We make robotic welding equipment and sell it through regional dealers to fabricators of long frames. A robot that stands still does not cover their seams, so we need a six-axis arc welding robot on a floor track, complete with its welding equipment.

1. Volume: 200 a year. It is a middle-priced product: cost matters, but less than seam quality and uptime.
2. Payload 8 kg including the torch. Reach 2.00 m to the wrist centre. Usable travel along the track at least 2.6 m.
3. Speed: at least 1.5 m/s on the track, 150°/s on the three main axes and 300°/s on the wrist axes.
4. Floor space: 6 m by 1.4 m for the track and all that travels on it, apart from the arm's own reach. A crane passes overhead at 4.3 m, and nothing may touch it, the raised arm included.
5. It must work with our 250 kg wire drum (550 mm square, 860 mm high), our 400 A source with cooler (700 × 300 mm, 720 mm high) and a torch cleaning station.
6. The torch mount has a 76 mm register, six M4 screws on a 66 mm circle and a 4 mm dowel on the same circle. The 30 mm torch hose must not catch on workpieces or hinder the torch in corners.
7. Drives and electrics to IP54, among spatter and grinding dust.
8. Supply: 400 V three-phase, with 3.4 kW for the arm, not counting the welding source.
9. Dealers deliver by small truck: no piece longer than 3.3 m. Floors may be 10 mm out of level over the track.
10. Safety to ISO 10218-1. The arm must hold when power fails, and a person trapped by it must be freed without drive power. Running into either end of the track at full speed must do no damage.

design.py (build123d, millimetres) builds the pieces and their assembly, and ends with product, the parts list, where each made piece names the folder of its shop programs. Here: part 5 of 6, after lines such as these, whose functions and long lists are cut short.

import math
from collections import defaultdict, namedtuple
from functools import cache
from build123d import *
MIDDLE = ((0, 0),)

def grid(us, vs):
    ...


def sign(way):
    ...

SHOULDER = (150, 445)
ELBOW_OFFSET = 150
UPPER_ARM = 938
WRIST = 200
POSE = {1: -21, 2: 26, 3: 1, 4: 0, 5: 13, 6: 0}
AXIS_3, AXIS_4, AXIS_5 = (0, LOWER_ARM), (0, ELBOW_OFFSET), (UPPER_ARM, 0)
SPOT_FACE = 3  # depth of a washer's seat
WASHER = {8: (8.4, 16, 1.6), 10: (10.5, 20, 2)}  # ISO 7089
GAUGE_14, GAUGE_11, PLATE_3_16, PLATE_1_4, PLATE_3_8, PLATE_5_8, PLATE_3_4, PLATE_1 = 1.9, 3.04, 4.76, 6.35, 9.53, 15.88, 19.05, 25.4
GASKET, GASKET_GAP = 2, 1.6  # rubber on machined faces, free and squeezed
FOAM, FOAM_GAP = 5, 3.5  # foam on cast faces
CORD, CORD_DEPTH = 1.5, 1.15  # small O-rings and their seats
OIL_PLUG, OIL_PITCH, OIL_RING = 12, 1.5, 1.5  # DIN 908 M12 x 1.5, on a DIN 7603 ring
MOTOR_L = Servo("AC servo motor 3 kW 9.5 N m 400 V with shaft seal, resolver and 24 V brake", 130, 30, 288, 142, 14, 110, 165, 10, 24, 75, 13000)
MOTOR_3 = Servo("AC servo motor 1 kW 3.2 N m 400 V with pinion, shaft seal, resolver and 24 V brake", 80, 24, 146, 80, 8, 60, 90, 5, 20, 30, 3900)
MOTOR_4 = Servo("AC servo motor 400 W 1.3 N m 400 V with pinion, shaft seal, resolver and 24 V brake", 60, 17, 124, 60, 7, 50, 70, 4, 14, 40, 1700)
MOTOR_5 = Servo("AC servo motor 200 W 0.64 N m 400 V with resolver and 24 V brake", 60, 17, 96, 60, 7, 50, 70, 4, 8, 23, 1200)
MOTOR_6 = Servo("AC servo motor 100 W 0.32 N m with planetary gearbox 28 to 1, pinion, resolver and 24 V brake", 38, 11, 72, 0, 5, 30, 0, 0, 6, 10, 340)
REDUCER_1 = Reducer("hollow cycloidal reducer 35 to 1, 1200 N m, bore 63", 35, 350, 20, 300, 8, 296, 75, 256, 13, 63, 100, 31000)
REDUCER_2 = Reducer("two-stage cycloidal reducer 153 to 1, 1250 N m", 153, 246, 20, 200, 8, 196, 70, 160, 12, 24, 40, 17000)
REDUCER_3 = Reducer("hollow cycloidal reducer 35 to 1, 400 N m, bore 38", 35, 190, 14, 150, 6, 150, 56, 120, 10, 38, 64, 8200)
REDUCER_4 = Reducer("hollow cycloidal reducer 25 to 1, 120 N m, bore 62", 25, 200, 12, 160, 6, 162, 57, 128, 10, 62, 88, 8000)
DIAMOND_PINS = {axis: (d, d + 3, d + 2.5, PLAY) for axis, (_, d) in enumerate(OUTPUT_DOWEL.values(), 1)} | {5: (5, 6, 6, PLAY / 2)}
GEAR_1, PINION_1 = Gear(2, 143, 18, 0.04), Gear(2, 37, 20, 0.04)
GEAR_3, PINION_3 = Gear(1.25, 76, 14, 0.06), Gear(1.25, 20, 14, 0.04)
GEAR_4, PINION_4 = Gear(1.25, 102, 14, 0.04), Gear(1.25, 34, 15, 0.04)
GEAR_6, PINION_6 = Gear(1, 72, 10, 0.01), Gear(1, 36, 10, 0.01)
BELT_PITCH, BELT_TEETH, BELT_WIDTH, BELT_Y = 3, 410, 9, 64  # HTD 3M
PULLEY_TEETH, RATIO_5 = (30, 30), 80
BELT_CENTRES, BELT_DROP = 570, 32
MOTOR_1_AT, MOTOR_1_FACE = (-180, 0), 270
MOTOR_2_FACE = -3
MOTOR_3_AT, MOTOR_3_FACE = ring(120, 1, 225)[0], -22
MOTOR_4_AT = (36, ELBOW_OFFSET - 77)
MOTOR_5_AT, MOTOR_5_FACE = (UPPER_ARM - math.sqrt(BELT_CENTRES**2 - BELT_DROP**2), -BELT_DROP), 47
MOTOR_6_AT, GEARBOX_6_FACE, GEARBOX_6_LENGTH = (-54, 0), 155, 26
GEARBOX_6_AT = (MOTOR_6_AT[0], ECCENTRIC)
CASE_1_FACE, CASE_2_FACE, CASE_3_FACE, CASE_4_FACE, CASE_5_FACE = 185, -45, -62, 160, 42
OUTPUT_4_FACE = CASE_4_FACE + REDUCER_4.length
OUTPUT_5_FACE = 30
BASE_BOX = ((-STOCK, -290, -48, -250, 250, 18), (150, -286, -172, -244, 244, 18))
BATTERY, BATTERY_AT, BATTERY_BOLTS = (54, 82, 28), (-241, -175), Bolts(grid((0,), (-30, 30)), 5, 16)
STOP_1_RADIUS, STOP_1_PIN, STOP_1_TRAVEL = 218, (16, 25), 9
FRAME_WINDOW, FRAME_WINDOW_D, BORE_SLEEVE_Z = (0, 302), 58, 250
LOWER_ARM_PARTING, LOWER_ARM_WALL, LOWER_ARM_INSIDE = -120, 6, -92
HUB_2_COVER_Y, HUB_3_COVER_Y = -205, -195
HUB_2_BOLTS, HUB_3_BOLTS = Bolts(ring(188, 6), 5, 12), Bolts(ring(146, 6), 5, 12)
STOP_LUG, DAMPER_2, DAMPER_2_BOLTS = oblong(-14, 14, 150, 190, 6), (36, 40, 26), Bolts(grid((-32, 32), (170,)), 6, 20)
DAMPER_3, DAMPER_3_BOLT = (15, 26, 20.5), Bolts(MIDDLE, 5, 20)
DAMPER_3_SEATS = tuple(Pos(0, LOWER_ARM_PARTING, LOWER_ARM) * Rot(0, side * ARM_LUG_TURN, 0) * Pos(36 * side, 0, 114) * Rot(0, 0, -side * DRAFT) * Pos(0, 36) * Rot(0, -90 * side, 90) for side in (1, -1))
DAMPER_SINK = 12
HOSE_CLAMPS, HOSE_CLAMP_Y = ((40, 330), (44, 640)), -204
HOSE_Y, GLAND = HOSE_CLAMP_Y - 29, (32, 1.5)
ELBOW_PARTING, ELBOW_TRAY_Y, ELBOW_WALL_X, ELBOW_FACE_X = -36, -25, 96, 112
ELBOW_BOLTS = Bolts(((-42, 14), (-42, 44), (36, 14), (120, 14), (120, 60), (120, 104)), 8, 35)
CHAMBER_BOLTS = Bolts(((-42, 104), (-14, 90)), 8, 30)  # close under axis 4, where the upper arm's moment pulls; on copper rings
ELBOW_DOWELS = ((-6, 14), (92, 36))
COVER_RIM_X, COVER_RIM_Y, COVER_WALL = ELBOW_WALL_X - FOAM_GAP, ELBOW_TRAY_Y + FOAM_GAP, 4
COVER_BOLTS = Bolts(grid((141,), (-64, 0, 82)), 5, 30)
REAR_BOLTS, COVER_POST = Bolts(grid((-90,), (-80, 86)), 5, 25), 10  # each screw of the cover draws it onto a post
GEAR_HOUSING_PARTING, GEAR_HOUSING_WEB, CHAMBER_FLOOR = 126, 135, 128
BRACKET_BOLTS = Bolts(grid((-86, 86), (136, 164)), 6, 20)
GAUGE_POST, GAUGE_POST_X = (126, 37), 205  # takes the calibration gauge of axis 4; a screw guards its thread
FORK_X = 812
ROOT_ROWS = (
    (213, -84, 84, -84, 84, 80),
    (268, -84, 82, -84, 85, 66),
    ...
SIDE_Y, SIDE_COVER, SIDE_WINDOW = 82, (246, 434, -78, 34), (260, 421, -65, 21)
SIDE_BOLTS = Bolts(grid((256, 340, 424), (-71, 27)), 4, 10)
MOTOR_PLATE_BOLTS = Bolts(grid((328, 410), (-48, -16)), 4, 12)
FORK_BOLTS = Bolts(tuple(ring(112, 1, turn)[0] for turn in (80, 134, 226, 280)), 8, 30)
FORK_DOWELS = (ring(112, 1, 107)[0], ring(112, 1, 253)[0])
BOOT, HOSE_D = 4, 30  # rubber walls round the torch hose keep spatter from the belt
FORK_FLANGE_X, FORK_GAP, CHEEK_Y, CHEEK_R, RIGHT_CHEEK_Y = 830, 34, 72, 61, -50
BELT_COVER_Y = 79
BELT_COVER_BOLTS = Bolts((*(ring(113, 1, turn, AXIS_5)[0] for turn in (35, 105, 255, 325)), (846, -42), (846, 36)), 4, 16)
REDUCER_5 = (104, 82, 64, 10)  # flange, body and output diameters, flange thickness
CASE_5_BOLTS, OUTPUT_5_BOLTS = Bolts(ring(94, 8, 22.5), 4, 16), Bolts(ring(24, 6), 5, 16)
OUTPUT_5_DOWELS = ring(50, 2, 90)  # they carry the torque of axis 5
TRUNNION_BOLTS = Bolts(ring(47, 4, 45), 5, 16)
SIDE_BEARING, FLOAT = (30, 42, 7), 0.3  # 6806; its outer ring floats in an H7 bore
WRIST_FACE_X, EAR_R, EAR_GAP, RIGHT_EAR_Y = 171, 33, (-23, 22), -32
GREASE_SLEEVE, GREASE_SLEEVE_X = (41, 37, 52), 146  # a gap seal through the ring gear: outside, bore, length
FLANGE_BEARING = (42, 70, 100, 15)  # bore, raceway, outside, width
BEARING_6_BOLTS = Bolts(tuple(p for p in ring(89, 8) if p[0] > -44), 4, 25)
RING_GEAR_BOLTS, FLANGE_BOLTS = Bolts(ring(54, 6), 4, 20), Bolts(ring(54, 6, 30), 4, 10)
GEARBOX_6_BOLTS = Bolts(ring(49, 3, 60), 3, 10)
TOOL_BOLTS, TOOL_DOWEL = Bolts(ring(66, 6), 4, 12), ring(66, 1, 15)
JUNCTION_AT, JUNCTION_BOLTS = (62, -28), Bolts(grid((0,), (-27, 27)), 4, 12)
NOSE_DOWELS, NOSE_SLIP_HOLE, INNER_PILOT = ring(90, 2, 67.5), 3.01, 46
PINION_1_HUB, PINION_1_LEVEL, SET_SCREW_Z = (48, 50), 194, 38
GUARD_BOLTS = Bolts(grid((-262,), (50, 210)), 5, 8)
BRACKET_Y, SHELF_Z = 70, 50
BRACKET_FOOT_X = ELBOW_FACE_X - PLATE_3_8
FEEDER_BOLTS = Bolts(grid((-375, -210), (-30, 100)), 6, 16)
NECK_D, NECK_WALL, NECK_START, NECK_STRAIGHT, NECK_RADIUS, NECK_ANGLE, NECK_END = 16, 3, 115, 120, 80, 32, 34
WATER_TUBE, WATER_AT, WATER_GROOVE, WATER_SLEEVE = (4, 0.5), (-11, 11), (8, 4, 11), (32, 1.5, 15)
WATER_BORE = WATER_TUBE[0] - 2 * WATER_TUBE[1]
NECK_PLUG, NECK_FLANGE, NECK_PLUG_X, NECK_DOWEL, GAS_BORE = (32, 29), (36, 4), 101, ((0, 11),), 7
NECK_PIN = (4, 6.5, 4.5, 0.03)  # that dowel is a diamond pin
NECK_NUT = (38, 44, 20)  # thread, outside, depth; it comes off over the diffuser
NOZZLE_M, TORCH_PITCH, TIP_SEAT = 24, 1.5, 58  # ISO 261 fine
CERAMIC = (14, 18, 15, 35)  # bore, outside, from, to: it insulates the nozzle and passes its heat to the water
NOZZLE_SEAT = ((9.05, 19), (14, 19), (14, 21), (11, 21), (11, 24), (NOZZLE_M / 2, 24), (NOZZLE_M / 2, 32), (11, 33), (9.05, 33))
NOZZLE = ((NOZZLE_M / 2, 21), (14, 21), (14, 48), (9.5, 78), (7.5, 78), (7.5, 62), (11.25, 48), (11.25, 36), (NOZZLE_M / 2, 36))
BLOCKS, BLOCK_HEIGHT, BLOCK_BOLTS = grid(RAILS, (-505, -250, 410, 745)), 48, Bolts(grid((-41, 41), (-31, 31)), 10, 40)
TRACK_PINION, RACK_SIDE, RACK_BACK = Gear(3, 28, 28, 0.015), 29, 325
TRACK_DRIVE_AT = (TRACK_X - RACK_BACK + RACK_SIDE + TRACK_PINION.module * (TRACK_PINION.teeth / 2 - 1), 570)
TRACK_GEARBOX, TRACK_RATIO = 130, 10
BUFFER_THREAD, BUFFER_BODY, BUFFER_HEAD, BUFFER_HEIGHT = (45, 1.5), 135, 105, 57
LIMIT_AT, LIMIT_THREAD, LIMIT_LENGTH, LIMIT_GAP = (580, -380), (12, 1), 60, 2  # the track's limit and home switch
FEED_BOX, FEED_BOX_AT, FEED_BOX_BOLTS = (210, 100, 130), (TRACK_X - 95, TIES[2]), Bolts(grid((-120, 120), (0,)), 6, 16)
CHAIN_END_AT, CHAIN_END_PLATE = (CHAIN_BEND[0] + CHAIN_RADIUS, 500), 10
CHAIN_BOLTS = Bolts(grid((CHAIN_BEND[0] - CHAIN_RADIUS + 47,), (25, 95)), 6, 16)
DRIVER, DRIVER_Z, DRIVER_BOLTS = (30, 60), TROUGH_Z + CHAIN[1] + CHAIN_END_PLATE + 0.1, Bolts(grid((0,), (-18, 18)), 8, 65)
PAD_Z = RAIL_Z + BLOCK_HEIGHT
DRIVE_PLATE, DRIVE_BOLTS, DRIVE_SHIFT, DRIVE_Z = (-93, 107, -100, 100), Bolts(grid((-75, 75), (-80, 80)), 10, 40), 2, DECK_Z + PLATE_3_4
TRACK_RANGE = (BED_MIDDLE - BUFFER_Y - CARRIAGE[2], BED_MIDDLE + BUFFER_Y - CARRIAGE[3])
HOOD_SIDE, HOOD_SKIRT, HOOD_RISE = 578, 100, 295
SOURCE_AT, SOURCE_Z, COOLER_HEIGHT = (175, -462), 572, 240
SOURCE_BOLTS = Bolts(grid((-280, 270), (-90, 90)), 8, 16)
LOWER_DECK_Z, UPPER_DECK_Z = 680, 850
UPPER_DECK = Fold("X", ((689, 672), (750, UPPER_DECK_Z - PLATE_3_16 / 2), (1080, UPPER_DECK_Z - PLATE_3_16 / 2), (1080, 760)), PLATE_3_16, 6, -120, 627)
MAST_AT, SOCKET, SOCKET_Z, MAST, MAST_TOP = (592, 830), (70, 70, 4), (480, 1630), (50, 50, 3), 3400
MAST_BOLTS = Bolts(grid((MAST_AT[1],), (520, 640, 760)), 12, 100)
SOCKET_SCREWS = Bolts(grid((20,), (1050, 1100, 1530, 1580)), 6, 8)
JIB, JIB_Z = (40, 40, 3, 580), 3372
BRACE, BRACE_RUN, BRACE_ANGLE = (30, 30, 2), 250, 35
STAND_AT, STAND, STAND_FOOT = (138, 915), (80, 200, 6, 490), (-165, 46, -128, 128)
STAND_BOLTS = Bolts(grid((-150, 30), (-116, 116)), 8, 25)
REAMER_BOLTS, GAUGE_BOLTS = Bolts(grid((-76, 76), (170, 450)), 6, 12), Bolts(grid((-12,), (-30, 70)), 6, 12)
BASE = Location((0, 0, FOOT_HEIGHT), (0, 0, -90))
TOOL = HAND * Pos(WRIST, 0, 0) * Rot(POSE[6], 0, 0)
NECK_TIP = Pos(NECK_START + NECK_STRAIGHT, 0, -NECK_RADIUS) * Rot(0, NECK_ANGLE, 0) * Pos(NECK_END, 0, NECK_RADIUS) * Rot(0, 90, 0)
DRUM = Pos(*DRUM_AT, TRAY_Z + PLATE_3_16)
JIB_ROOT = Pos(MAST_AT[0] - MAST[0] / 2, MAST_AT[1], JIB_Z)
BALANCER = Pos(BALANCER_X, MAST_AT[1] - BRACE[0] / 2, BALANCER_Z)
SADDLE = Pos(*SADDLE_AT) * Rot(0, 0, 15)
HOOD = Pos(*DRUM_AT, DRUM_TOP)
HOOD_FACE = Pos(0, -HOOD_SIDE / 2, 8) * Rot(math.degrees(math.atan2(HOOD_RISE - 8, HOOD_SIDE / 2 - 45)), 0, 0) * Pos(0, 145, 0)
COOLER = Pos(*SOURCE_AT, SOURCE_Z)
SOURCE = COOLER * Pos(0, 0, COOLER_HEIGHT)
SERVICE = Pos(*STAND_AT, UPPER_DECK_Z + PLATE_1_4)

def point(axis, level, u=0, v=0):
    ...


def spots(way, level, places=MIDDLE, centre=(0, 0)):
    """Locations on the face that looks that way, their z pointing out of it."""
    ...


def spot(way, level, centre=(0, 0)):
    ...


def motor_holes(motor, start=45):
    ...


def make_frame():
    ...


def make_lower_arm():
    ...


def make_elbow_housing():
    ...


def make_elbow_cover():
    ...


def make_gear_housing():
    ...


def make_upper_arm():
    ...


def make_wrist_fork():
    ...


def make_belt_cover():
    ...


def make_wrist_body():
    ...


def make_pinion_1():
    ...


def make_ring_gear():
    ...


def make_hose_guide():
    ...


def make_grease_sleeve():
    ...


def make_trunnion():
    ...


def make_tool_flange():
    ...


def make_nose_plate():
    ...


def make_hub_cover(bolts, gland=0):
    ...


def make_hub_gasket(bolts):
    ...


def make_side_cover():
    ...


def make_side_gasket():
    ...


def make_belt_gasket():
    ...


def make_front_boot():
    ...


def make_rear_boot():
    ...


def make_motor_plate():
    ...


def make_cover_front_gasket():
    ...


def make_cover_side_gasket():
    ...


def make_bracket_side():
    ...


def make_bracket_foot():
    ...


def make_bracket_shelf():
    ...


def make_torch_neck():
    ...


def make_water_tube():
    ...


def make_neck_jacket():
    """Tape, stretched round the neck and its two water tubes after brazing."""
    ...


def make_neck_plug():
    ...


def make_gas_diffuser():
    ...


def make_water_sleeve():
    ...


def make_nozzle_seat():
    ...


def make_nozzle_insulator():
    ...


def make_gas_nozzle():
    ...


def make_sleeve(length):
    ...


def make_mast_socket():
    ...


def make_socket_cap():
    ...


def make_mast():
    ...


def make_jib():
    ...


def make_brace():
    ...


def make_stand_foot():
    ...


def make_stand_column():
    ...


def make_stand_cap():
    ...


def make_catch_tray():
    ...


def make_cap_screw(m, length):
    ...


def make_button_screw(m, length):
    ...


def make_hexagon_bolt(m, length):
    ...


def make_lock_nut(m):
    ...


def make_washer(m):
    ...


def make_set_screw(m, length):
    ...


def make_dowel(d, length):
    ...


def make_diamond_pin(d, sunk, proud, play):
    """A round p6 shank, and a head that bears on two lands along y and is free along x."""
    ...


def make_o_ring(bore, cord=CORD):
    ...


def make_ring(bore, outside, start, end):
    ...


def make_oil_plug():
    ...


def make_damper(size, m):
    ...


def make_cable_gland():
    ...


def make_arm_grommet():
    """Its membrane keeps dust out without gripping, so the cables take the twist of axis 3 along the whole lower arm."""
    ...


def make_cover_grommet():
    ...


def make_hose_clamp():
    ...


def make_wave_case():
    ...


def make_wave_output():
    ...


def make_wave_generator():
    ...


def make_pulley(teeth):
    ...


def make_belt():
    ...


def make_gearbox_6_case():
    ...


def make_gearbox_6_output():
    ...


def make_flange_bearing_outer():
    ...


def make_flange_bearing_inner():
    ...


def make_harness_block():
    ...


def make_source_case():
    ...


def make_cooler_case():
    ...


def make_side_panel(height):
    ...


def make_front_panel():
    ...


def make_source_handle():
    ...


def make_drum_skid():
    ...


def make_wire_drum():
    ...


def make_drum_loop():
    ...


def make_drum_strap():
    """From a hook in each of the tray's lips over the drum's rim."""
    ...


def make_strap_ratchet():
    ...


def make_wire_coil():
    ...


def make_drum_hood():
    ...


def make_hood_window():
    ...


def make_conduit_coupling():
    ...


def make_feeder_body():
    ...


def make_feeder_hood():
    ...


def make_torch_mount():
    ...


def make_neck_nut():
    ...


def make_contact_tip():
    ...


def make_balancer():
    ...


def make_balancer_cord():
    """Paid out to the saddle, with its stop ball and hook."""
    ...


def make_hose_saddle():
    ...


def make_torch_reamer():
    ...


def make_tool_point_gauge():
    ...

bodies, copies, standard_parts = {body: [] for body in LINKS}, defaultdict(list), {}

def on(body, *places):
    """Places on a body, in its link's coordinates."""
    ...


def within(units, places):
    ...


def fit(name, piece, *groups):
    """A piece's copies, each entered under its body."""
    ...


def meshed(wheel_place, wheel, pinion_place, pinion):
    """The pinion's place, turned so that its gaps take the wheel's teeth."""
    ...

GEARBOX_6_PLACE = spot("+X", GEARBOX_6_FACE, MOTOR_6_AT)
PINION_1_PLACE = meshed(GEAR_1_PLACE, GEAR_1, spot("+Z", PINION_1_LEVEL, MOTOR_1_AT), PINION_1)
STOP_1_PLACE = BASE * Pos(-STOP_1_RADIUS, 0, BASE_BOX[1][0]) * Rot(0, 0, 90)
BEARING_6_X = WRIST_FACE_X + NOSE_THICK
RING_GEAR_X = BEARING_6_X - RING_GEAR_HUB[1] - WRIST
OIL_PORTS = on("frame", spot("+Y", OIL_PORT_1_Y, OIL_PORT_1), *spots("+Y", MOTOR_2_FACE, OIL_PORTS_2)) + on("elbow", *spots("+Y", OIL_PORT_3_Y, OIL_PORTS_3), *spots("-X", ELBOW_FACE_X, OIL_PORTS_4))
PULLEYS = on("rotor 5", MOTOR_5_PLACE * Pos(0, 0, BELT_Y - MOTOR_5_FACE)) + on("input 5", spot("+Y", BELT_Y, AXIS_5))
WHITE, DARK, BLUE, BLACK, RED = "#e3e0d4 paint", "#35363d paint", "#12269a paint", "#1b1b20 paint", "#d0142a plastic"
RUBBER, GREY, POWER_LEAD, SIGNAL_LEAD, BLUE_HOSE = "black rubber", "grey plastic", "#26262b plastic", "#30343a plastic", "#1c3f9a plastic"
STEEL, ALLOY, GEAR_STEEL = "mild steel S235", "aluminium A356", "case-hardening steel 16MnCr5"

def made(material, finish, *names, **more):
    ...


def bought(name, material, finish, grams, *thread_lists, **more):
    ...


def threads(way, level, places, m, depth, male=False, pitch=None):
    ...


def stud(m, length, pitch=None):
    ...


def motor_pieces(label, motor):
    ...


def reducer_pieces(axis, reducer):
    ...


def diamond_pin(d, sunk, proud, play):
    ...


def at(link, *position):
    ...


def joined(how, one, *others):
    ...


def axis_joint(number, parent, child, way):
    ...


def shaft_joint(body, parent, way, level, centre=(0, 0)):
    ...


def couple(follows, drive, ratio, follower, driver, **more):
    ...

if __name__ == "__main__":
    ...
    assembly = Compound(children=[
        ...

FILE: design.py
        *fit("Guard screw", make_button_screw(*GUARD_BOLTS[1:]), on("carriage", *BASE * spots("+Z", BASE_BOX[1][0] + GAUGE_14, GUARD_BOLTS.places))),  # Guard screw
        # turning frame
        *fit("Turning frame", make_frame(), on("frame")),  # Turning frame
        *fit("Pinion 1", make_pinion_1(), on("rotor 1", PINION_1_PLACE)),  # Pinion 1
        *fit("Pinion set screw", make_set_screw(6, 8), on("rotor 1", PINION_1_PLACE * spot("+X", MOTOR_L.shaft / 2 + 11, (0, SET_SCREW_Z)))),  # Pinion set screw
        *fit("Oil plug ring", make_ring(OIL_PLUG + 0.2, 15.5, 0, OIL_RING), OIL_PORTS),  # Oil plug ring
        *fit("Oil plug", make_oil_plug(), within(OIL_PORTS, [Pos(0, 0, OIL_RING)])),  # Oil plug
        *fit("Stop pin", make_cap_screw(*STOP_1_PIN), on("frame", spot("-Z", CASE_1_FACE, (STOP_1_RADIUS, 0)))),  # Stop pin
        # lower arm
        *fit("Lower arm", make_lower_arm(), on("lower arm")),  # Lower arm
        *fit("Damper 2", make_damper(DAMPER_2, DAMPER_2_BOLTS.m), on("lower arm", *spots("+Y", LOWER_ARM_INSIDE, DAMPER_2_BOLTS.places))),  # Damper 2
        *fit("Damper 2 screw", make_cap_screw(*DAMPER_2_BOLTS[1:]), on("lower arm", *spots("+Y", LOWER_ARM_INSIDE + DAMPER_2[2] - DAMPER_SINK, DAMPER_2_BOLTS.places))),  # Damper 2 screw
        *fit("Damper 3", make_damper(DAMPER_3, DAMPER_3_BOLT.m), on("lower arm", *DAMPER_3_SEATS)),  # Damper 3
        *fit("Damper 3 screw", make_cap_screw(*DAMPER_3_BOLT[1:]), within(on("lower arm", *DAMPER_3_SEATS), [Pos(0, 0, DAMPER_3[2] - DAMPER_SINK)])),  # Damper 3 screw
        *fit("Hub gasket 2", make_hub_gasket(HUB_2_BOLTS), on("lower arm", spot("-Y", HUB_2_COVER_Y))),  # Hub gasket 2
        *fit("Hub cover 2", make_hub_cover(HUB_2_BOLTS, gland=GLAND[0]), on("lower arm", spot("-Y", HUB_2_COVER_Y - GASKET_GAP))),  # Hub cover 2
        *fit("Hub screw 2", make_button_screw(*HUB_2_BOLTS[1:]), on("lower arm", *spots("-Y", HUB_2_COVER_Y - GASKET_GAP - PLATE_3_16, HUB_2_BOLTS.places))),  # Hub screw 2
        *fit("Hub gasket 3", make_hub_gasket(HUB_3_BOLTS), on("lower arm", spot("-Y", HUB_3_COVER_Y, AXIS_3))),  # Hub gasket 3
        *fit("Hub cover 3", make_hub_cover(HUB_3_BOLTS), on("lower arm", spot("-Y", HUB_3_COVER_Y - GASKET_GAP, AXIS_3))),  # Hub cover 3
        *fit("Hub screw 3", make_button_screw(*HUB_3_BOLTS[1:]), on("lower arm", *spots("-Y", HUB_3_COVER_Y - GASKET_GAP - PLATE_3_16, HUB_3_BOLTS.places, AXIS_3))),  # Hub screw 3
        *fit("Window sleeve", make_ring(51, FRAME_WINDOW_D - 0.8, 0, 16), on("frame", *(spot(way, 44 * sign(way), FRAME_WINDOW) for way in ("-Y", "+Y")), spot("+Z", BORE_SLEEVE_Z))),  # Window sleeve
        *fit("Arm grommet", make_arm_grommet(), on("lower arm", spot("+Y", -132, AXIS_3))),  # Arm grommet
        *fit("Cable gland", make_cable_gland(), on("lower arm", spot("-Y", HUB_2_COVER_Y - GASKET_GAP - PLATE_3_16))),  # Cable gland
        *fit("Hose clamp", make_hose_clamp(), on("lower arm", *spots("-Y", HOSE_CLAMP_Y, HOSE_CLAMPS))),  # Hose clamp
        # elbow
        *fit("Elbow housing", make_elbow_housing(), on("elbow")),  # Elbow housing
        *fit("Gear housing", make_gear_housing(), on("elbow")),  # Gear housing
        *fit("Elbow cover", make_elbow_cover(), on("elbow")),  # Elbow cover
        *fit("Gear housing screw", make_cap_screw(*ELBOW_BOLTS[1:]), on("elbow", *spots("+X", GEAR_HOUSING_WEB - SPOT_FACE + WASHER[8][2], ELBOW_BOLTS.places))),  # Gear housing screw
        *fit("Gear housing washer", make_washer(8), on("elbow", *spots("+X", GEAR_HOUSING_WEB - SPOT_FACE, ELBOW_BOLTS.places))),  # Gear housing washer
        *fit("Chamber screw", make_cap_screw(*CHAMBER_BOLTS[1:]), on("elbow", *spots("+X", CHAMBER_FLOOR - SPOT_FACE + 1, CHAMBER_BOLTS.places))),  # Chamber screw
        *fit("Chamber screw ring", make_ring(8.2, 14, 0, 1), on("elbow", *spots("+X", CHAMBER_FLOOR - SPOT_FACE, CHAMBER_BOLTS.places))),  # Chamber screw ring
        *fit("Gauge post screw", make_cap_screw(8, 12), on("elbow", spot("+X", GAUGE_POST_X, GAUGE_POST))),  # Gauge post screw
        *fit("Rear boot", make_rear_boot(), on("elbow", Pos(ELBOW_FACE_X - BOOT, 0, ELBOW_OFFSET))),  # Rear boot

        *fit("Gear housing dowel", make_dowel(6, 16), on("elbow", *spots("+X", ELBOW_FACE_X - 8, ELBOW_DOWELS))),  # Gear housing dowel
        *fit("Cover front gasket", make_cover_front_gasket(), on("elbow", Pos(ELBOW_WALL_X - FOAM, 0))),  # Cover front gasket
        *fit("Cover side gasket", make_cover_side_gasket(), on("elbow", Pos(0, ELBOW_TRAY_Y))),  # Cover side gasket
        *fit("Elbow cover screw", make_cap_screw(*COVER_BOLTS[1:]), on("elbow", *spots("-X", COVER_RIM_X - 18, COVER_BOLTS.places))),  # Elbow cover screw
        *fit("Cover rear screw", make_cap_screw(*REAR_BOLTS[1:]), on("elbow", *spots("-Y", ELBOW_PARTING, REAR_BOLTS.places))),  # Cover rear screw
        *fit("Cover grommet", make_cover_grommet(), on("elbow")),  # Cover grommet
        *fit("Harness block", make_harness_block(), on("elbow", spot("-X", ELBOW_WALL_X, JUNCTION_AT))),  # Harness block
        *fit("Harness block screw", make_cap_screw(*JUNCTION_BOLTS[1:]), on("elbow", *spots("-X", ELBOW_WALL_X - 4, JUNCTION_BOLTS.places, JUNCTION_AT))),  # Harness block screw
        # upper arm
        *fit("Upper arm", make_upper_arm(), on("upper arm")),  # Upper arm
        *fit("Hose guide", make_hose_guide(), on("upper arm", spot("-X", OUTPUT_4_FACE))),  # Hose guide
        *fit("Side cover", make_side_cover(), on("upper arm", Pos(0, SIDE_Y + GASKET_GAP))),  # Side cover
        *fit("Side cover screw", make_button_screw(*SIDE_BOLTS[1:]), on("upper arm", *spots("+Y", SIDE_Y + GASKET_GAP + GAUGE_14, SIDE_BOLTS.places))),  # Side cover screw
        *fit("Side gasket", make_side_gasket(), on("upper arm", Pos(0, SIDE_Y))),  # Side gasket
        *fit("Front boot", make_front_boot(), on("upper arm", Pos(ROOT_ROWS[-1][0], 0))),  # Front boot
        *fit("Motor plate", make_motor_plate(), on("upper arm", Pos(point("Y", MOTOR_5_FACE, *MOTOR_5_AT)))),  # Motor plate
        *fit("Motor plate screw", make_cap_screw(*MOTOR_PLATE_BOLTS[1:]), on("upper arm", *spots("+Y", MOTOR_5_FACE + PLATE_3_16, MOTOR_PLATE_BOLTS.places))),  # Motor plate screw
        *fit("Motor pulley", make_pulley(PULLEY_TEETH[0]), PULLEYS[:1]),  # Motor pulley
        *fit("Wrist pulley", make_pulley(PULLEY_TEETH[1]), PULLEYS[1:]),  # Wrist pulley
        *fit("Pulley set screw", make_set_screw(3, 4), within(PULLEYS, [spot("+X", 7.5, (0, -8.75))])),  # Pulley set screw
        *fit("Belt", make_belt(), on("upper arm", Pos(UPPER_ARM, BELT_Y) * Rot(90, 0, math.degrees(math.asin(BELT_DROP / BELT_CENTRES))))),  # Belt
        # wrist
        *fit("Wrist fork", make_wrist_fork(), on("upper arm")),  # Wrist fork
        *fit("Fork screw", make_cap_screw(*FORK_BOLTS[1:]), on("upper arm", *spots("+X", FORK_FLANGE_X - SPOT_FACE + WASHER[8][2], FORK_BOLTS.places))),  # Fork screw
        *fit("Fork washer", make_washer(8), on("upper arm", *spots("+X", FORK_FLANGE_X - SPOT_FACE, FORK_BOLTS.places))),  # Fork washer
        *fit("Fork dowel", make_dowel(6, 16), on("upper arm", *spots("+X", FORK_X - 8, FORK_DOWELS))),  # Fork dowel
        *fit("Reducer 5 case", make_wave_case(), on("upper arm", spot("+Y", CASE_5_FACE, AXIS_5))),  # Reducer 5 case
        *fit("Reducer 5 output", make_wave_output(), on("wrist", spot("+Y", CASE_5_FACE))),  # Reducer 5 output
        *fit("Reducer 5 input", make_wave_generator(), on("input 5", spot("+Y", CASE_5_FACE, AXIS_5))),  # Reducer 5 input
        *fit("Case screw 5", make_cap_screw(*CASE_5_BOLTS[1:]), on("upper arm", *spots("+Y", CASE_5_FACE + REDUCER_5[3], CASE_5_BOLTS.places, AXIS_5))),  # Case screw 5
        *fit("Output screw 5", make_button_screw(*OUTPUT_5_BOLTS[1:]), on("wrist", *spots("-Y", EAR_GAP[1], OUTPUT_5_BOLTS.places))),  # Output screw 5
        *fit("Output dowel 5", make_diamond_pin(*DIAMOND_PINS[5]), within(on("wrist", *spots("-Y", OUTPUT_5_FACE + 6, OUTPUT_5_DOWELS)), [Rot(0, 0, 90)])),  # Output dowel 5
        *fit("Belt cover", make_belt_cover(), on("upper arm", Pos(0, GASKET_GAP))),  # Belt cover
        *fit("Belt cover screw", make_button_screw(*BELT_COVER_BOLTS[1:]), on("upper arm", *spots("+Y", BELT_COVER_Y + GASKET_GAP, BELT_COVER_BOLTS.places))),  # Belt cover screw
        *fit("Belt gasket", make_belt_gasket(), on("upper arm", Pos(0, CHEEK_Y))),  # Belt gasket
        *fit("Trunnion", make_trunnion(), on("upper arm", spot("+Y", RIGHT_CHEEK_Y - 6, AXIS_5))),  # Trunnion
        *fit("Trunnion screw", make_button_screw(*TRUNNION_BOLTS[1:]), on("upper arm", *spots("-Y", RIGHT_CHEEK_Y - 6, TRUNNION_BOLTS.places, AXIS_5))),  # Trunnion screw
        *fit("Side bearing inner", make_ring(SIDE_BEARING[0], 33.8, 0, SIDE_BEARING[2]), on("upper arm", spot("+Y", RIGHT_EAR_Y, AXIS_5))),  # Side bearing inner
        *fit("Side bearing outer", make_ring(33.9, SIDE_BEARING[1], 0, SIDE_BEARING[2]), on("wrist", spot("+Y", RIGHT_EAR_Y))),  # Side bearing outer
        *fit("Wrist body", make_wrist_body(), on("wrist")),  # Wrist body
        *fit("Grease sleeve", make_grease_sleeve(), on("wrist", spot("+X", GREASE_SLEEVE_X))),  # Grease sleeve
        *fit("Motor 6 gearbox", make_gearbox_6_case(), on("wrist", GEARBOX_6_PLACE)),  # Motor 6 gearbox
        *fit("Motor 6 pinion", make_gearbox_6_output(), on("pinion 6", meshed(spot("+X", 0) * Rot(0, 0, POSE[6]), GEAR_6, GEARBOX_6_PLACE, PINION_6))),  # Motor 6 pinion
        *fit("Gearbox 6 screw", make_cap_screw(*GEARBOX_6_BOLTS[1:]), on("wrist", *spots("+X", GEARBOX_6_FACE + 4, GEARBOX_6_BOLTS.places, GEARBOX_6_AT))),  # Gearbox 6 screw
        *fit("Nose plate", make_nose_plate(), on("wrist", spot("+X", WRIST_FACE_X))),  # Nose plate
        *fit("Nose dowel", make_dowel(3, 8), on("wrist", *spots("+X", WRIST_FACE_X - 4.5, NOSE_DOWELS))),  # Nose dowel
        *fit("Flange bearing outer", make_flange_bearing_outer(), on("wrist", spot("+X", BEARING_6_X))),  # Flange bearing outer
        *fit("Flange bearing screw", make_cap_screw(*BEARING_6_BOLTS[1:]), on("wrist", *spots("+X", BEARING_6_X + 10, BEARING_6_BOLTS.places))),  # Flange bearing screw
        *fit("Flange bearing inner", make_flange_bearing_inner(), on("flange", spot("+X", BEARING_6_X - WRIST))),  # Flange bearing inner
        *fit("Ring gear", make_ring_gear(), on("flange", spot("+X", RING_GEAR_X))),  # Ring gear
        *fit("Ring gear screw", make_cap_screw(*RING_GEAR_BOLTS[1:]), on("flange", *spots("-X", RING_GEAR_X + 4.5, RING_GEAR_BOLTS.places))),  # Ring gear screw
        *fit("Tool flange", make_tool_flange(), on("flange", spot("+X", -8))),  # Tool flange
        *fit("Tool flange screw", make_cap_screw(*FLANGE_BOLTS[1:]), on("flange", *spots("+X", -4.5, FLANGE_BOLTS.places))),  # Tool flange screw
        # torch and feeder
        *fit("Tool dowel", make_dowel(4, 10), on("flange", *spots("+X", -5, TOOL_DOWEL))),  # Tool dowel
        *fit("Torch mount", make_torch_mount(), on("flange", spot("+X", 0))),  # Torch mount
        *fit("Torch mount screw", make_cap_screw(*TOOL_BOLTS[1:]), on("flange", *spots("+X", 5, TOOL_BOLTS.places))),  # Torch mount screw
        *fit("Torch neck", make_torch_neck(), on("flange", Pos(NECK_START, 0))),  # Torch neck
        *fit("Neck jacket", make_neck_jacket(), on("flange", Pos(NECK_START, 0))),  # Neck jacket
        *fit("Water tube", make_water_tube(), on("flange", *(Pos(NECK_START, y) for y in WATER_AT))),  # Water tube
        *fit("Neck plug", make_neck_plug(), on("flange", spot("+X", NECK_PLUG_X))),  # Neck plug
        *fit("Neck dowel", make_diamond_pin(*NECK_PIN), within(on("flange", *spots("-X", NECK_PLUG_X + NECK_PIN[1], NECK_DOWEL)), [Rot(0, 0, 90)])),  # Neck dowel
        *fit("Neck nut", make_neck_nut(), on("flange", spot("+X", NECK_PLUG_X + NECK_PLUG[1]))),  # Neck nut
        *fit("Gas O-ring", make_o_ring(GAS_BORE + 1), on("flange", spot("+X", NECK_PLUG_X - CORD_DEPTH / 2))),  # Gas O-ring
        *fit("Water O-ring", make_o_ring(round(WATER_BORE + 1)), on("flange", *spots("+X", NECK_PLUG_X - CORD_DEPTH / 2, grid(WATER_AT, (0,))))),  # Water O-ring
        *fit("Gas diffuser", make_gas_diffuser(), on("flange", NECK_TIP)),  # Gas diffuser
        *fit("Water sleeve", make_water_sleeve(), on("flange", NECK_TIP)),  # Water sleeve
        *fit("Ceramic sleeve", make_ring(*CERAMIC), on("flange", NECK_TIP)),  # Ceramic sleeve
        *fit("Nozzle seat", make_nozzle_seat(), on("flange", NECK_TIP)),  # Nozzle seat
        *fit("Nozzle insulator", make_nozzle_insulator(), on("flange", NECK_TIP)),  # Nozzle insulator
        *fit("Gas nozzle", make_gas_nozzle(), on("flange", NECK_TIP)),  # Gas nozzle
        *fit("Contact tip", make_contact_tip(), on("flange", NECK_TIP * Pos(0, 0, TIP_SEAT))),  # Contact tip
        *fit("Bracket side", make_bracket_side(), on("elbow", Pos(0, BRACKET_Y), Pos(0, -BRACKET_Y))),  # Bracket side
        *fit("Bracket foot", make_bracket_foot(), on("elbow", *(Pos(BRACKET_FOOT_X, 0, ELBOW_OFFSET) * Rot(turn, 0, 0) for turn in (0, 180)))),  # Bracket foot
        *fit("Bracket shelf", make_bracket_shelf(), on("elbow", Pos(0, 0, SHELF_Z))),  # Bracket shelf
        *fit("Bracket screw", make_cap_screw(*BRACKET_BOLTS[1:]), on("elbow", *spots("-X", BRACKET_FOOT_X, BRACKET_BOLTS.places))),  # Bracket screw
        *fit("Feeder body", make_feeder_body(), on("elbow")),  # Feeder body
        *fit("Feeder hood", make_feeder_hood(), on("elbow")),  # Feeder hood
        *fit("Feeder screw", make_cap_screw(*FEEDER_BOLTS[1:]), on("elbow", *spots("-Z", SHELF_Z - PLATE_1_4, FEEDER_BOLTS.places))),  # Feeder screw
        # source and drum
        *fit("Cooler case", make_cooler_case(), on("carriage", COOLER)),  # Cooler case
        *fit("Source case", make_source_case(), on("carriage", SOURCE)),  # Source case
        *fit("Cooler side", make_side_panel(COOLER_HEIGHT - 10), on("carriage", COOLER * Pos(0, -147), COOLER * Pos(0, 147))),  # Cooler side
        *fit("Source side", make_side_panel(380), on("carriage", SOURCE * Pos(0, -147), SOURCE * Pos(0, 147))),  # Source side
        *fit("Front panel", make_front_panel(), on("carriage", SOURCE * Pos(0, 0, 225), COOLER * Pos(0, 0, 40))),  # Front panel
        *fit("Source handle", make_source_handle(), on("carriage", SOURCE * Pos(0, -110), SOURCE * Pos(0, -30))),  # Source handle
        *fit("Source screw", make_cap_screw(*SOURCE_BOLTS[1:]), on("carriage", *spots("-Z", SOURCE_Z - PLATE_3_16, SOURCE_BOLTS.places, SOURCE_AT))),  # Source screw
        *fit("Drum skid", make_drum_skid(), on("carriage", DRUM)),  # Drum skid
        *fit("Wire drum", make_wire_drum(), on("carriage", DRUM)),  # Wire drum
        *fit("Wire coil", make_wire_coil(), on("carriage", DRUM)),  # Wire coil
        *fit("Drum loop", make_drum_loop(), on("carriage", DRUM, DRUM * Rot(0, 0, 180))),  # Drum loop
        *fit("Drum strap", make_drum_strap(), on("carriage", DRUM)),  # Drum strap
        *fit("Strap ratchet", make_strap_ratchet(), on("carriage", HOOD)),  # Strap ratchet
        *fit("Drum hood", make_drum_hood(), on("carriage", HOOD)),  # Drum hood
        *fit("Hood window", make_hood_window(), on("carriage", HOOD * HOOD_FACE)),  # Hood window
        *fit("Conduit coupling", make_conduit_coupling(), on("carriage", HOOD * Pos(0, 0, HOOD_RISE))),  # Conduit coupling
        # mast and service station
        *fit("Mast socket", make_mast_socket(), on("carriage", Pos(*MAST_AT))),  # Mast socket
        *fit("Socket sleeve", make_sleeve(SOCKET[0]), on("carriage", *spots("-X", UPPER_DECK.end, MAST_BOLTS.places))),  # Socket sleeve
        *fit("Socket cap", make_socket_cap(), on("carriage", Pos(*MAST_AT, SOCKET_Z[1]))),  # Socket cap
        *fit("Socket screw", make_button_screw(*SOCKET_SCREWS[1:]), on("carriage", *Pos(*MAST_AT) * spots("+X", SOCKET[0] / 2, SOCKET_SCREWS.places))),  # Socket screw
        *fit("Mast", make_mast(), on("carriage", Pos(*MAST_AT))),  # Mast
        *fit("Jib", make_jib(), on("carriage", JIB_ROOT)),  # Jib
        *fit("Brace", make_brace(), on("carriage", JIB_ROOT * Pos(-BRACE_RUN, 0, -JIB[1] / 2) * Rot(0, BRACE_ANGLE, 0))),  # Brace
        *fit("Mast bolt", make_hexagon_bolt(*MAST_BOLTS[1:]), on("carriage", *spots("+X", UPPER_DECK.end + PLATE_3_8, MAST_BOLTS.places))),  # Mast bolt
        *fit("Mast nut", make_lock_nut(12), on("carriage", *spots("-X", MAST_AT[0] - SOCKET[0] / 2, MAST_BOLTS.places))),  # Mast nut
        *fit("Spring balancer", make_balancer(), on("carriage", BALANCER)),  # Spring balancer
        *fit("Balancer bolt", make_hexagon_bolt(8, 45), on("carriage", BALANCER * spot("-Y", -5))),  # Balancer bolt
        *fit("Balancer nut", make_lock_nut(8), on("carriage", BALANCER * spot("+Y", BRACE[0]))),  # Balancer nut
        *fit("Balancer cord", make_balancer_cord(), on("carriage", SADDLE)),  # Balancer cord
        *fit("Hose saddle", make_hose_saddle(), on("carriage", SADDLE)),  # Hose saddle
        *fit("Stand foot", make_stand_foot(), on("carriage", SERVICE)),  # Stand foot
        *fit("Stand column", make_stand_column(), on("carriage", SERVICE)),  # Stand column
        *fit("Catch tray", make_catch_tray(), on("carriage", SERVICE)),  # Catch tray
        *fit("Stand cap", make_stand_cap(), on("carriage", SERVICE * Pos(0, 0, STAND[3]))),  # Stand cap
        *fit("Stand screw", make_cap_screw(*STAND_BOLTS[1:]), on("carriage", *SERVICE * spots("+Z", 0, STAND_BOLTS.places))),  # Stand screw
        *fit("Stand nut", make_lock_nut(8), on("carriage", *spots("-Z", UPPER_DECK_Z - PLATE_3_16, STAND_BOLTS.places, STAND_AT))),  # Stand nut
        *fit("Torch reamer", make_torch_reamer(), on("carriage", SERVICE)),  # Torch reamer
        *fit("Reamer screw", make_cap_screw(*REAMER_BOLTS[1:]), on("carriage", *SERVICE * spots("-X", -STAND[0] / 2 - 6, REAMER_BOLTS.places))),  # Reamer screw
        *fit("Tool point gauge", make_tool_point_gauge(), on("carriage", SERVICE * Pos(0, 0, STAND[3] + PLATE_1_4))),  # Tool point gauge
        *fit("Gauge screw", make_cap_screw(*GAUGE_BOLTS[1:]), on("carriage", *SERVICE * spots("+Z", STAND[3] + PLATE_1_4 + 6, GAUGE_BOLTS.places))),  # Gauge screw
    ])

    GUIDE = "profile rail and carriage 35, flanged, 2260 long, 49.5 kN, rails matched for a butt joint"
    TRACK_GEAR = "planetary gearbox 10 to 1, 300 N m, with pinion module 3, 28 teeth"
    WAVE = "strain wave reducer, flat unit 25, 80 to 1, 44 N m, 96 peak"
    CROSSED = "bolted crossed roller bearing 42 x 100 x 15, sealed"
    WELDER = "MIG/MAG welding source 400 A, 3 x 400 V, with water cooler"
    DRUM_PACK, HOOD_SET, FEED_UNIT = "square drum of welding wire 1.2 mm, 250 kg", "pyramid hood for square wire drums", "four-roll robot wire feeder 42 V with gas valve, insulated"
    CLEANER = "torch cleaning station with reamer and wire cutter, 24 V, 6 bar"
    POWER, SIGNAL = "heavy duty connector 16B, 32 poles, 500 V", "circular connector M23, 12 poles"
    REEL = "spring balancer 2 to 4 kg, 2.5 m of cord, with hook"
    SIDE = "thin section bearing 30 x 42 x 7, radial, 2.9 kN"
    TORCH_MOUNT = "hollow-wrist torch mount 400 A with crash switch, keyed neck socket for gas and water, and union nut, insulated"
    SHOCK = "hydraulic shock absorber M45 x 1.5, stroke 74, 1500 J, with ring nut"
    LASHING = "ratchet lashing strap of polyester webbing, 50 mm, 20 kN, with flat hooks"
    CARRIER = "energy chain 45 x 100 inside, radius 200, 36 links, with dividers and end brackets, for running on its side"

    product = {
        "name": "Six-axis arc welding robot on a floor track",
        "yearly": 200,
        "pieces": {
            **made("cast iron", WHITE, "Base"),
            **made("ductile iron", WHITE, "Turning frame", "Lower arm"),
            **made(ALLOY, WHITE, "Elbow housing", "Gear housing", "Elbow cover", "Upper arm", "Wrist fork", "Belt cover", "Wrist body"),  # the foundry delivers them solution treated and aged to T6
            **made("aluminium 6061-T6", WHITE, "Nose plate"),
            **made("aluminium 6061-T6", "aluminium", "Grease sleeve"),
            **made("aluminium 5052-H32", WHITE, "Hub cover 2", "Hub cover 3", "Side cover"),
            **made("alloy steel 42CrMo4", "bright steel", "Centre gear 1", "Centre gear 4", "Pinion 1", "Ring gear"),  # quenched and tempered before cutting, so the teeth keep their form
            **made(GEAR_STEEL, "grey steel", "Centre gear 3"),
            **made("alloy steel 42CrMo4", "bright steel", "Cable tube 1", "Cable tube 3", "Cable tube 4"),
            **made("alloy steel 42CrMo4", "nickel", "Trunnion", "Tool flange"),
            **made("PA6", "black plastic", "Hose guide"),
            **made("rubber NBR", RUBBER, "Hub gasket 2", "Hub gasket 3", "Connector gasket", "Side gasket", "Belt gasket"),
            **made("silicone", RUBBER, "Front boot", "Rear boot"),
            **made("foam", RUBBER, "Cover front gasket", "Cover side gasket"),
            **made("FR4", "green plastic", "Measurement board"),
            **made("copper", "copper", "Torch neck", "Water tube", "Water sleeve", "Gas diffuser"),
            **made("copper", "copper", "Gas nozzle", threads=threads("-Z", NOZZLE[0][1], MIDDLE, NOZZLE_M, 15, pitch=TORCH_PITCH)),
            **made("brass C360", "brass", "Neck plug"),
            **made("brass C360", "brass", "Nozzle seat", threads=threads("-Z", NOZZLE_SEAT[5][1], MIDDLE, NOZZLE_M, 8, True, TORCH_PITCH)),
            **made("PTFE", "white plastic", "Nozzle insulator"),
            **made(STEEL, "zinc steel", "Motor plate", "Grip bracket", "Stop housing"),
            **made("alloy steel 42CrMo4", "blackened steel", "Stop slider"),
            **made(STEEL, BLACK, "Bracket side", "Bracket foot", "Bracket shelf", "Connector plate"),
            **made(STEEL, DARK, "Floor plate", threads=threads("-Z", 0, MIDDLE, 16, PLATE_5_8)),
            **made(STEEL, DARK, "Cross tie", "Bed beam", "Rack strip", "Rail strip", "Splice flange", "Cable trough", "End stop", "Limit flag", "Connector guard"),
            **made(STEEL, DARK, "Carriage plate", "Riser half", "Riser top", "Outrigger", "Outrigger sleeve", "Sill", "Mast", "Jib", "Brace"),
            **made(STEEL, DARK, "Cross beam", "Drive plate", "Jack block", "Chain driver"),
            **made(STEEL, WHITE, "Lower deck", "Upper deck", "Deck cheek"),
            **made(STEEL, BLUE, "Drum tray", "Drum cheek", "Source stand", "Mast socket", "Socket sleeve", "Socket cap", "Stand foot", "Stand column", "Stand cap", "Catch tray"),
            **standard_parts,
            **motor_pieces("Large motor", MOTOR_L), **motor_pieces("Motor 3", MOTOR_3), **motor_pieces("Motor 4", MOTOR_4),
            **motor_pieces("Motor 5", MOTOR_5), **motor_pieces("Motor 6", MOTOR_6),
            **reducer_pieces(1, REDUCER_1), **reducer_pieces(2, REDUCER_2), **reducer_pieces(3, REDUCER_3), **reducer_pieces(4, REDUCER_4),
            **{f"Output dowel {axis}": diamond_pin(*size) for axis, size in DIAMOND_PINS.items()},
            "Motor 6 gearbox": bought(MOTOR_6.name, "steel", "grey steel", 150),
            "Motor 6 pinion": bought(MOTOR_6.name, "hardened steel", "ground steel", 170),
            "Motor 6 plug": bought(MOTOR_6.name, "PA6", "black plastic", 6),
            "Reducer 5 case": bought(WAVE, "alloy steel", "grey steel", 560),
            "Reducer 5 output": bought(WAVE, "bearing steel", "bright steel", 260, threads("-Z", OUTPUT_5_FACE - CASE_5_FACE, OUTPUT_5_BOLTS.places, 5, 9.5)),
            "Reducer 5 input": bought(WAVE, "alloy steel", "bright steel", 110),
            "Motor pulley": bought("flanged pulley 30-3M-09, short hub, for a flatted shaft of 8", "aluminium 6061", "aluminium", 20, threads("+X", 8, ((0, -8.75),), 3, 4)),
            "Wrist pulley": bought("flanged pulley 30-3M-09, short hub, for a flatted shaft of 8", "aluminium 6061", "aluminium", 20, threads("+X", 8, ((0, -8.75),), 3, 4)),
            "Belt": bought(f"timing belt round-tooth 3 mm, 9 wide, endless, {BELT_PITCH * BELT_TEETH} long, {BELT_TEETH} teeth", "rubber", RUBBER, 24, flexible=True),
            "Side bearing inner": bought(SIDE, "bearing steel", "ground steel", 9),
            "Side bearing outer": bought(SIDE, "bearing steel", "ground steel", 17),
            "Flange bearing outer": bought(CROSSED, "bearing steel", "ground steel", 400),
            "Flange bearing inner": bought(CROSSED, "bearing steel", "ground steel", 280, threads("-Z", 0, RING_GEAR_BOLTS.places + FLANGE_BOLTS.places, 4, FLANGE_BEARING[3])),
            "Tube seal 1": bought("rotary shaft seal 60 x 80 x 8, type A, nbr", "rubber NBR", RUBBER, 26),
            "Tube seal 3": bought("rotary shaft seal 35 x 47 x 7, type A, nbr", "rubber NBR", RUBBER, 9),
            "Tube seal 4": bought("rotary shaft seal 60 x 80 x 8, type A, nbr", "rubber NBR", RUBBER, 26),
            "Oil plug": bought("oil plug DIN 908 M12 x 1.5", "steel", "zinc steel", 13, stud(OIL_PLUG, 12, OIL_PITCH)),
            "Oil plug ring": bought("copper washer DIN 7603 12 x 15.5 x 1.5", "copper", "copper", 1),
            "Drain nipple": bought("straight fitting M12 x 1.5 for 8 mm tube, with seal", "brass", "nickel", 25, stud(OIL_PLUG, 10, OIL_PITCH)),
            "Drain port": bought("bulkhead drain fitting M12 x 1.5 for 8 mm tube, with sealing cap", "brass", "nickel", 50, stud(OIL_PLUG, 14, OIL_PITCH)),
            "Output screw ring": bought("copper washer DIN 7603 6 x 10 x 1", "copper", "copper", 0.4),
            "Chamber screw ring": bought("copper washer DIN 7603 8 x 14 x 1", "copper", "copper", 0.9),
            "Damper 2": bought("polyurethane stop block 36 x 40 x 26, 95 Shore A, with steel bush", "steel and polyurethane", "#e3e0d4 plastic", 50),
            "Damper 3": bought("polyurethane stop block 15 x 26 x 20, 95 Shore A, with steel bush", "steel and polyurethane", "#e3e0d4 plastic", 14),
            "End buffer": bought(SHOCK, "steel", "blackened steel", 1500, stud(BUFFER_THREAD[0], BUFFER_BODY, BUFFER_THREAD[1])),
            "Buffer nut": bought(SHOCK, "steel", "blackened steel", 70, threads("-Z", 0, MIDDLE, BUFFER_THREAD[0], 10, pitch=BUFFER_THREAD[1])),
            "Limit switch": bought("inductive safety sensor M12 x 1, 24 V, range 4 mm, with lock nut", "brass", "nickel", 30, stud(LIMIT_THREAD[0], 35, LIMIT_THREAD[1])),
            "Energy chain": bought(CARRIER, "PA6-GF30", "black plastic", 5600),
            "Chain end": bought(CARRIER, "steel", "zinc steel", 600, threads("+Z", 0, DRIVER_BOLTS.places, 8, CHAIN_END_PLATE)),
            "Cable gland": bought("two-cable gland M32 x 1.5", "brass", "nickel", 100, stud(GLAND[0], 8, GLAND[1])),
            "Harness grip": bought("slit strain relief grommet for six cables, 54 x 16", "rubber NBR", RUBBER, 40),
            "Arm grommet": bought("slit membrane grommet for two cables, 34 x 16", "rubber NBR", RUBBER, 11),
            "Cover grommet": bought("slit edge grommet for two cables, 24 x 20", "rubber NBR", RUBBER, 7),
            "Cable clamp": bought("split strain relief bar for eleven cables, with steel sleeves", "PA6", "black plastic", 250),
            "Earth lug": bought("ring terminal 16 mm2, M8", "copper", "nickel", 9),
            "Earth washer": bought("serrated contact washer DIN 6798 A 8.4", "spring steel", "zinc steel", 0.7),
            "Window sleeve": bought("slit edge protection ring 57 x 16", "rubber NBR", RUBBER, 10),
            "Hose clamp": bought("hinged hose holder for 36 mm conduit, stud M6", "PA6", "black plastic", 35, stud(6, 7)),
            "Rail": bought(GUIDE, "bearing steel", "blackened steel", 14550),
            "Guide block": bought(GUIDE, "bearing steel", "ground steel", 1560, threads("+Z", BLOCK_HEIGHT, BLOCK_BOLTS.places, 10, 18)),
            "Rack": bought("rack module 3, 29 x 29, 108 teeth, 1018 long, hardened and ground, ends cut for joining", "hardened steel", "grey steel", 5800),
            "Track gearbox": bought(TRACK_GEAR, "steel", "grey steel", 6500, threads("+Z", TRACK_GEARBOX, motor_holes(MOTOR_L), 10, 20)),
            "Track sun": bought(TRACK_GEAR, "hardened steel", "ground steel", 700),
            "Track pinion": bought(TRACK_GEAR, "hardened steel", "ground steel", 5300),
            "Feed box": bought("junction box 210 x 100 x 130 with terminals and glands", "aluminium", DARK, 2100, threads("+Y", FEED_BOX[1] / 2, [(x - FEED_BOX_AT[0], z) for x, z in CHAIN_BOLTS.places], 6, 13)),
            "Power socket": bought(POWER, "aluminium", "dark grey paint", 190),
            "Power plug": bought(POWER, "aluminium", "dark grey paint", 230),
            "Signal socket": bought(SIGNAL, "zinc", "nickel", 45),
            "Signal plug": bought(SIGNAL, "zinc", "nickel", 90),
            "Brake button": bought("panel push button M12 x 0.75, 24 V 5 A, momentary, with guard collar", "brass", "nickel", 12, stud(12, 8, 0.75)),

            "Battery": bought("lithium primary battery pack 10.8 V 7 Ah with fuse, diode and plug", "ABS", "black plastic", 200, threads("+Z", 0, BATTERY_BOLTS.places, 5, 11)),
            "Harness block": bought("multi-pole harness connector block with keyed plugs, 500 V", "PA6", "black plastic", 120),
            "Torch mount": bought(TORCH_MOUNT, "aluminium", "aluminium", 900, threads("+Z", 125, MIDDLE, NECK_NUT[0], 22, True, TORCH_PITCH)),
            "Neck dowel": diamond_pin(*NECK_PIN),
            "Neck nut": bought(TORCH_MOUNT, "PPS-GF40", "black plastic", 20, threads("+Z", 0, MIDDLE, NECK_NUT[0], NECK_NUT[2], pitch=TORCH_PITCH)),
            "Ceramic sleeve": bought("alumina tube 14 x 18 x 20", "ceramic", "white plastic", 7.8),
            "Neck jacket": bought("self-fusing silicone insulating tape 25 x 0.5, 260 C", "silicone", RUBBER, 22, flexible=True),
            "Contact tip": bought("contact tip M6 x 28 for 1.2 mm wire", "copper", "copper", 9, stud(6, 8)),
            "Feeder body": bought(FEED_UNIT, "aluminium", "black plastic", 4400, threads("-Z", SHELF_Z, FEEDER_BOLTS.places, 6, 12)),
            "Feeder hood": bought(FEED_UNIT, "PC-ABS", RED, 1200),
            "Source case": bought(WELDER, "steel", RED, 33000),
            "Cooler case": bought(WELDER, "steel", RED, 13000, threads("-Z", 0, SOURCE_BOLTS.places, 8, 14)),
            "Source side": bought(WELDER, "steel", "#22243a paint", 1400),
            "Cooler side": bought(WELDER, "steel", "#22243a paint", 800),
            "Front panel": bought(WELDER, "PC-ABS", "black plastic", 600),
            "Source handle": bought(WELDER, "aluminium", "aluminium", 200),
            "Drum skid": bought(DRUM_PACK, "pine", "pine", 6000),
            "Wire drum": bought(DRUM_PACK, "fibreboard", "#dc1250 paint", 7000),
            "Wire coil": bought(DRUM_PACK, "steel", "copper", 250000),
            "Drum loop": bought(DRUM_PACK, "fabric", "white plastic", 20),
            "Drum strap": bought(LASHING, "fabric", "white plastic", 300),
            "Strap ratchet": bought(LASHING, "steel", "zinc steel", 1000),
            "Drum hood": bought(HOOD_SET, "HDPE", "#d6d3cf plastic", 3000),
            "Hood window": bought(HOOD_SET, "PC", "#28304c plastic", 60),
            "Conduit coupling": bought(HOOD_SET, "PA6", "#f03a3a plastic", 60),
            "Spring balancer": bought(REEL, "aluminium", "#d6d3cf paint", 2330),
            "Balancer cord": bought(REEL, "steel", "zinc steel", 70),
            "Hose saddle": bought("hose saddle for 36 mm conduit", "PA6", "yellow plastic", 130),
            "Torch reamer": bought(CLEANER, "aluminium", "#8d8a96 paint", 12700),
            "Tool point gauge": bought("light beam tool point gauge 24 V", "aluminium", "grey steel", 1400),
        },
        "bodies": bodies,
        "joins": [
            # MAG fillet welds
            *(weld for k in (0, 1) for tie in (1, 2, 3) for weld in joined("weld", f"Cross tie-{3 * k + tie}", f"Bed beam-{2 * k + 1}", f"Bed beam-{2 * k + 2}")),
            *(weld for k in (1, 2) for weld in ([f"Rack strip-{k}", f"Bed beam-{2 * k - 1}", "weld"], [f"Rail strip-{k}", f"Bed beam-{2 * k}", "weld"])),
            *([f"Splice flange-{k}", f"Bed beam-{k}", "weld"] for k in (1, 2, 3, 4)),
            *joined("weld", "Carriage plate", "Riser half", "Cross beam", "Outrigger", "Sill", "Jack block"), *joined("weld", "Drum tray", "Drum cheek"),
            *joined("weld", "Cross beam-1", "Riser half", "Outrigger"), *joined("weld", "Cross beam-2", "Riser half"),
            *joined("weld", "Riser top", "Riser half"), *joined("weld", "Riser half-1", "Riser half-2"),
            *joined("weld", "Source stand", "Outrigger"), *joined("weld", "Mast socket", "Socket sleeve"),
            *([f"Outrigger sleeve-{k + 1}", f"Outrigger-{k // 2 + 1}", "weld"] for k in range(4)),
            *joined("weld", "Sill-1", "Deck cheek-1"), *joined("weld", "Sill-2", "Deck cheek-2"), *joined("weld", "Upper deck", "Deck cheek"),
            *joined("weld", "Lower deck", "Sill-1", "Sill-3", "Riser half-1"),
            *joined("weld", "Socket cap", "Mast socket", "Mast"), *joined("weld", "Mast", "Jib", "Brace"), *joined("weld", "Jib", "Brace"),
            *joined("weld", "Stand column", "Stand foot", "Stand cap", "Catch tray"),
            *joined("weld", "Bracket shelf", "Bracket side"), *([f"Bracket foot-{k}", f"Bracket side-{k}", "weld"] for k in (1, 2)),
            *joined("press", "Base", "Output dowel 1"), *joined("press", "Lower arm", "Output dowel 2", "Output dowel 3"), *joined("press", "Upper arm", "Output dowel 4"),
            *joined("press", "Turning frame", "Tube seal 1", "Window sleeve"), *joined("press", "Elbow housing", "Tube seal 3", "Gear housing dowel"),
            *joined("press", "Gear housing", "Tube seal 4"), *joined("press", "Grip bracket", "Harness grip"), *joined("press", "Lower arm", "Arm grommet"),
            *joined("press", "Upper arm", "Fork dowel"), *joined("press", "Wrist body", "Nose dowel"), *joined("press", "Reducer 5 output", "Output dowel 5"),
            *joined("press", "Trunnion", "Side bearing inner"), *joined("press", "Tool flange", "Tool dowel"),
            *joined("press", "Riser top", "Foot dowel"), *([f"Splice dowel-{k}", f"Splice flange-{k}", "press"] for k in (1, 2)),
            *([f"End stop dowel-{k + 1}", f"End stop-{k // 2 + 1}", "press"] for k in range(8)),
            *joined("press", "Connector plate", "Standoff"), *joined("press", "Torch neck", "Neck jacket"),  # the standoffs are clinched, the jacket is stretched on
            *joined("solder", "Gas diffuser", "Torch neck", "Water tube", "Water sleeve"), *joined("solder", "Neck plug", "Torch neck", "Water tube"),  # silver-brazed by flame
            *joined("glue", "Ceramic sleeve", "Gas diffuser", "Nozzle seat"), *joined("press", "Neck plug", "Neck dowel"),  # the sleeve is set in ceramic cement
            *(join for k in (1, 3, 4) for join in joined("glue", f"Reducer {k} carrier", f"Cable tube {k}")), *joined("glue", "Wrist body", "Grease sleeve"),  # retaining compound
            *joined("glue", "Elbow housing", "Cover side gasket"),  # self-adhesive
            *joined("glue", "Upper arm", "Front boot"), *joined("glue", "Gear housing", "Rear boot"),  # silicone sealant
            *joined("linked", "Balancer cord", "Hose saddle"),
            *joined("rests", "Drum tray", "Drum skid"), *joined("rests", "Drum skid", "Wire drum"), *joined("rests", "Wire drum", "Wire coil", "Drum hood"),
            *joined("tie", "Wire drum", "Drum strap"), *joined("glue", "Wire drum", "Drum loop"),  # the lifting loops come bonded into the carton
        ],
        "joints": [
            {"name": "track", "type": "slide", "on": "bed", "moves": "carriage", "at": [*BLOCKS[0], PAD_Z], "axis": [0, 1, 0], "range": TRACK_RANGE},
            # the arm's own ranges: the controller's zones keep it off mast, source, drum and track
            axis_joint(1, "carriage", "frame", "+Z"),
            axis_joint(2, "frame", "lower arm", "+Y"),
            axis_joint(3, "lower arm", "elbow", "+Y"),
            axis_joint(4, "elbow", "upper arm", "+X"),
            axis_joint(5, "upper arm", "wrist", "+Y"),
            axis_joint(6, "wrist", "flange", "+X"),
            {"name": "stop slider", "type": "hinge", "on": "carriage", "moves": "stop slider", "at": at(STOP_1_PLACE, 0, -STOP_1_RADIUS), "axis": [0, 0, 1], "range": [-STOP_1_TRAVEL, STOP_1_TRAVEL]},
            shaft_joint("track pinion", "carriage", "+Z", DRIVE_Z, TRACK_DRIVE_AT),
            shaft_joint("track rotor", "carriage", "+Z", DRIVE_Z + TRACK_GEARBOX, TRACK_DRIVE_AT),
            shaft_joint("input 1", "frame", "+Z", CASE_1_FACE),
            shaft_joint("rotor 1", "frame", "+Z", MOTOR_1_FACE, MOTOR_1_AT),
            shaft_joint("rotor 2", "frame", "+Y", MOTOR_2_FACE, SHOULDER),
            shaft_joint("input 3", "elbow", "+Y", CASE_3_FACE),
            shaft_joint("rotor 3", "elbow", "+Y", MOTOR_3_FACE, MOTOR_3_AT),
            shaft_joint("input 4", "elbow", "+X", CASE_4_FACE, AXIS_4),
            shaft_joint("rotor 4", "elbow", "+X", ELBOW_FACE_X, MOTOR_4_AT),
            shaft_joint("input 5", "upper arm", "+Y", BELT_Y, AXIS_5),
            shaft_joint("rotor 5", "upper arm", "+Y", BELT_Y, MOTOR_5_AT),
            shaft_joint("pinion 6", "wrist", "+X", GEARBOX_6_FACE, MOTOR_6_AT),
            shaft_joint("rotor 6", "wrist", "+X", GEARBOX_6_FACE - GEARBOX_6_LENGTH, MOTOR_6_AT),
        ],
        "stops": [
            {"joint": "track", "at": TRACK_RANGE[0], "between": ["Carriage plate-1", "End buffer-3"]},
            {"joint": "track", "at": TRACK_RANGE[1], "between": ["Carriage plate-1", "End buffer-1"]},
            *({"joint": "stop slider", "at": end, "between": ["Stop slider-1", "Stop housing-1"]} for end in (-STOP_1_TRAVEL, STOP_1_TRAVEL)),
        ],
        "followers": [{"joint": "stop slider", "between": ["Stop slider-1", "Stop pin-1"], "pushed": True}],
        "couples": [
            couple("track pinion", "track", 360 / (math.pi * TRACK_PINION.module * TRACK_PINION.teeth), "Track pinion", "Rack-1"),
            couple("track rotor", "track pinion", TRACK_RATIO, "Track sun", "Track pinion", unit=True),
            couple("input 1", "axis 1", -REDUCER_1.ratio, "Reducer 1 input", "Reducer 1 case", unit=True),
            couple("rotor 1", "input 1", -GEAR_1.teeth / PINION_1.teeth, "Pinion 1", "Centre gear 1"),
            couple("rotor 2", "axis 2", REDUCER_2.ratio, "Reducer 2 input", "Reducer 2 carrier", unit=True),
            couple("input 3", "axis 3", -REDUCER_3.ratio, "Reducer 3 input", "Reducer 3 case", unit=True),
            couple("rotor 3", "input 3", -GEAR_3.teeth / PINION_3.teeth, "Motor 3 rotor", "Centre gear 3"),
            couple("input 4", "axis 4", -REDUCER_4.ratio, "Reducer 4 input", "Reducer 4 carrier", unit=True),
            couple("rotor 4", "input 4", -GEAR_4.teeth / PINION_4.teeth, "Motor 4 rotor", "Centre gear 4"),
            couple("input 5", "axis 5", -RATIO_5, "Reducer 5 input", "Reducer 5 output", unit=True),
            {"follows": "rotor 5", "drive": "input 5", "between": ["Motor pulley-1", "Wrist pulley-1"], "belt": "Belt-1"},
            couple("pinion 6", "axis 6", -GEAR_6.teeth / PINION_6.teeth, "Motor 6 pinion", "Ring gear"),
            couple("rotor 6", "pinion 6", 28, "Motor 6 rotor", "Motor 6 pinion", unit=True),
        ],
        "drives": [
            {"joint": "track", "by": ["Large motor stator-3", "Large motor rotor-3"], "rated": 2100, "peak": 6000, "speed": 1800, "brake": True},
            {"joint": "axis 1", "by": ["Large motor stator-1", "Large motor rotor-1"], "rated": 1050, "peak": 2450, "speed": 175, "brake": True},
            {"joint": "axis 2", "by": ["Large motor stator-2", "Large motor rotor-2"], "rated": 1230, "peak": 3000, "speed": 175, "brake": True},
            {"joint": "axis 3", "by": ["Motor 3 stator-1", "Motor 3 rotor-1"], "rated": 350, "peak": 950, "speed": 175, "brake": True},
            {"joint": "axis 4", "by": ["Motor 4 stator-1", "Motor 4 rotor-1"], "rated": 75, "peak": 220, "speed": 360, "brake": True},
            {"joint": "axis 5", "by": ["Motor 5 stator-1", "Motor 5 rotor-1"], "rated": 35, "peak": 96, "speed": 360, "brake": True},
            {"joint": "axis 6", "by": ["Motor 6 stator-1", "Motor 6 rotor-1"], "rated": 14, "peak": 40, "speed": 500, "brake": True},
        ],
        "tools": [{"on": "Tool flange-1", "at": TOOL.position, "payload_kg": 8}],  # the torch is part of the 8 kg, whose centre lies some 100 ahead of the flange
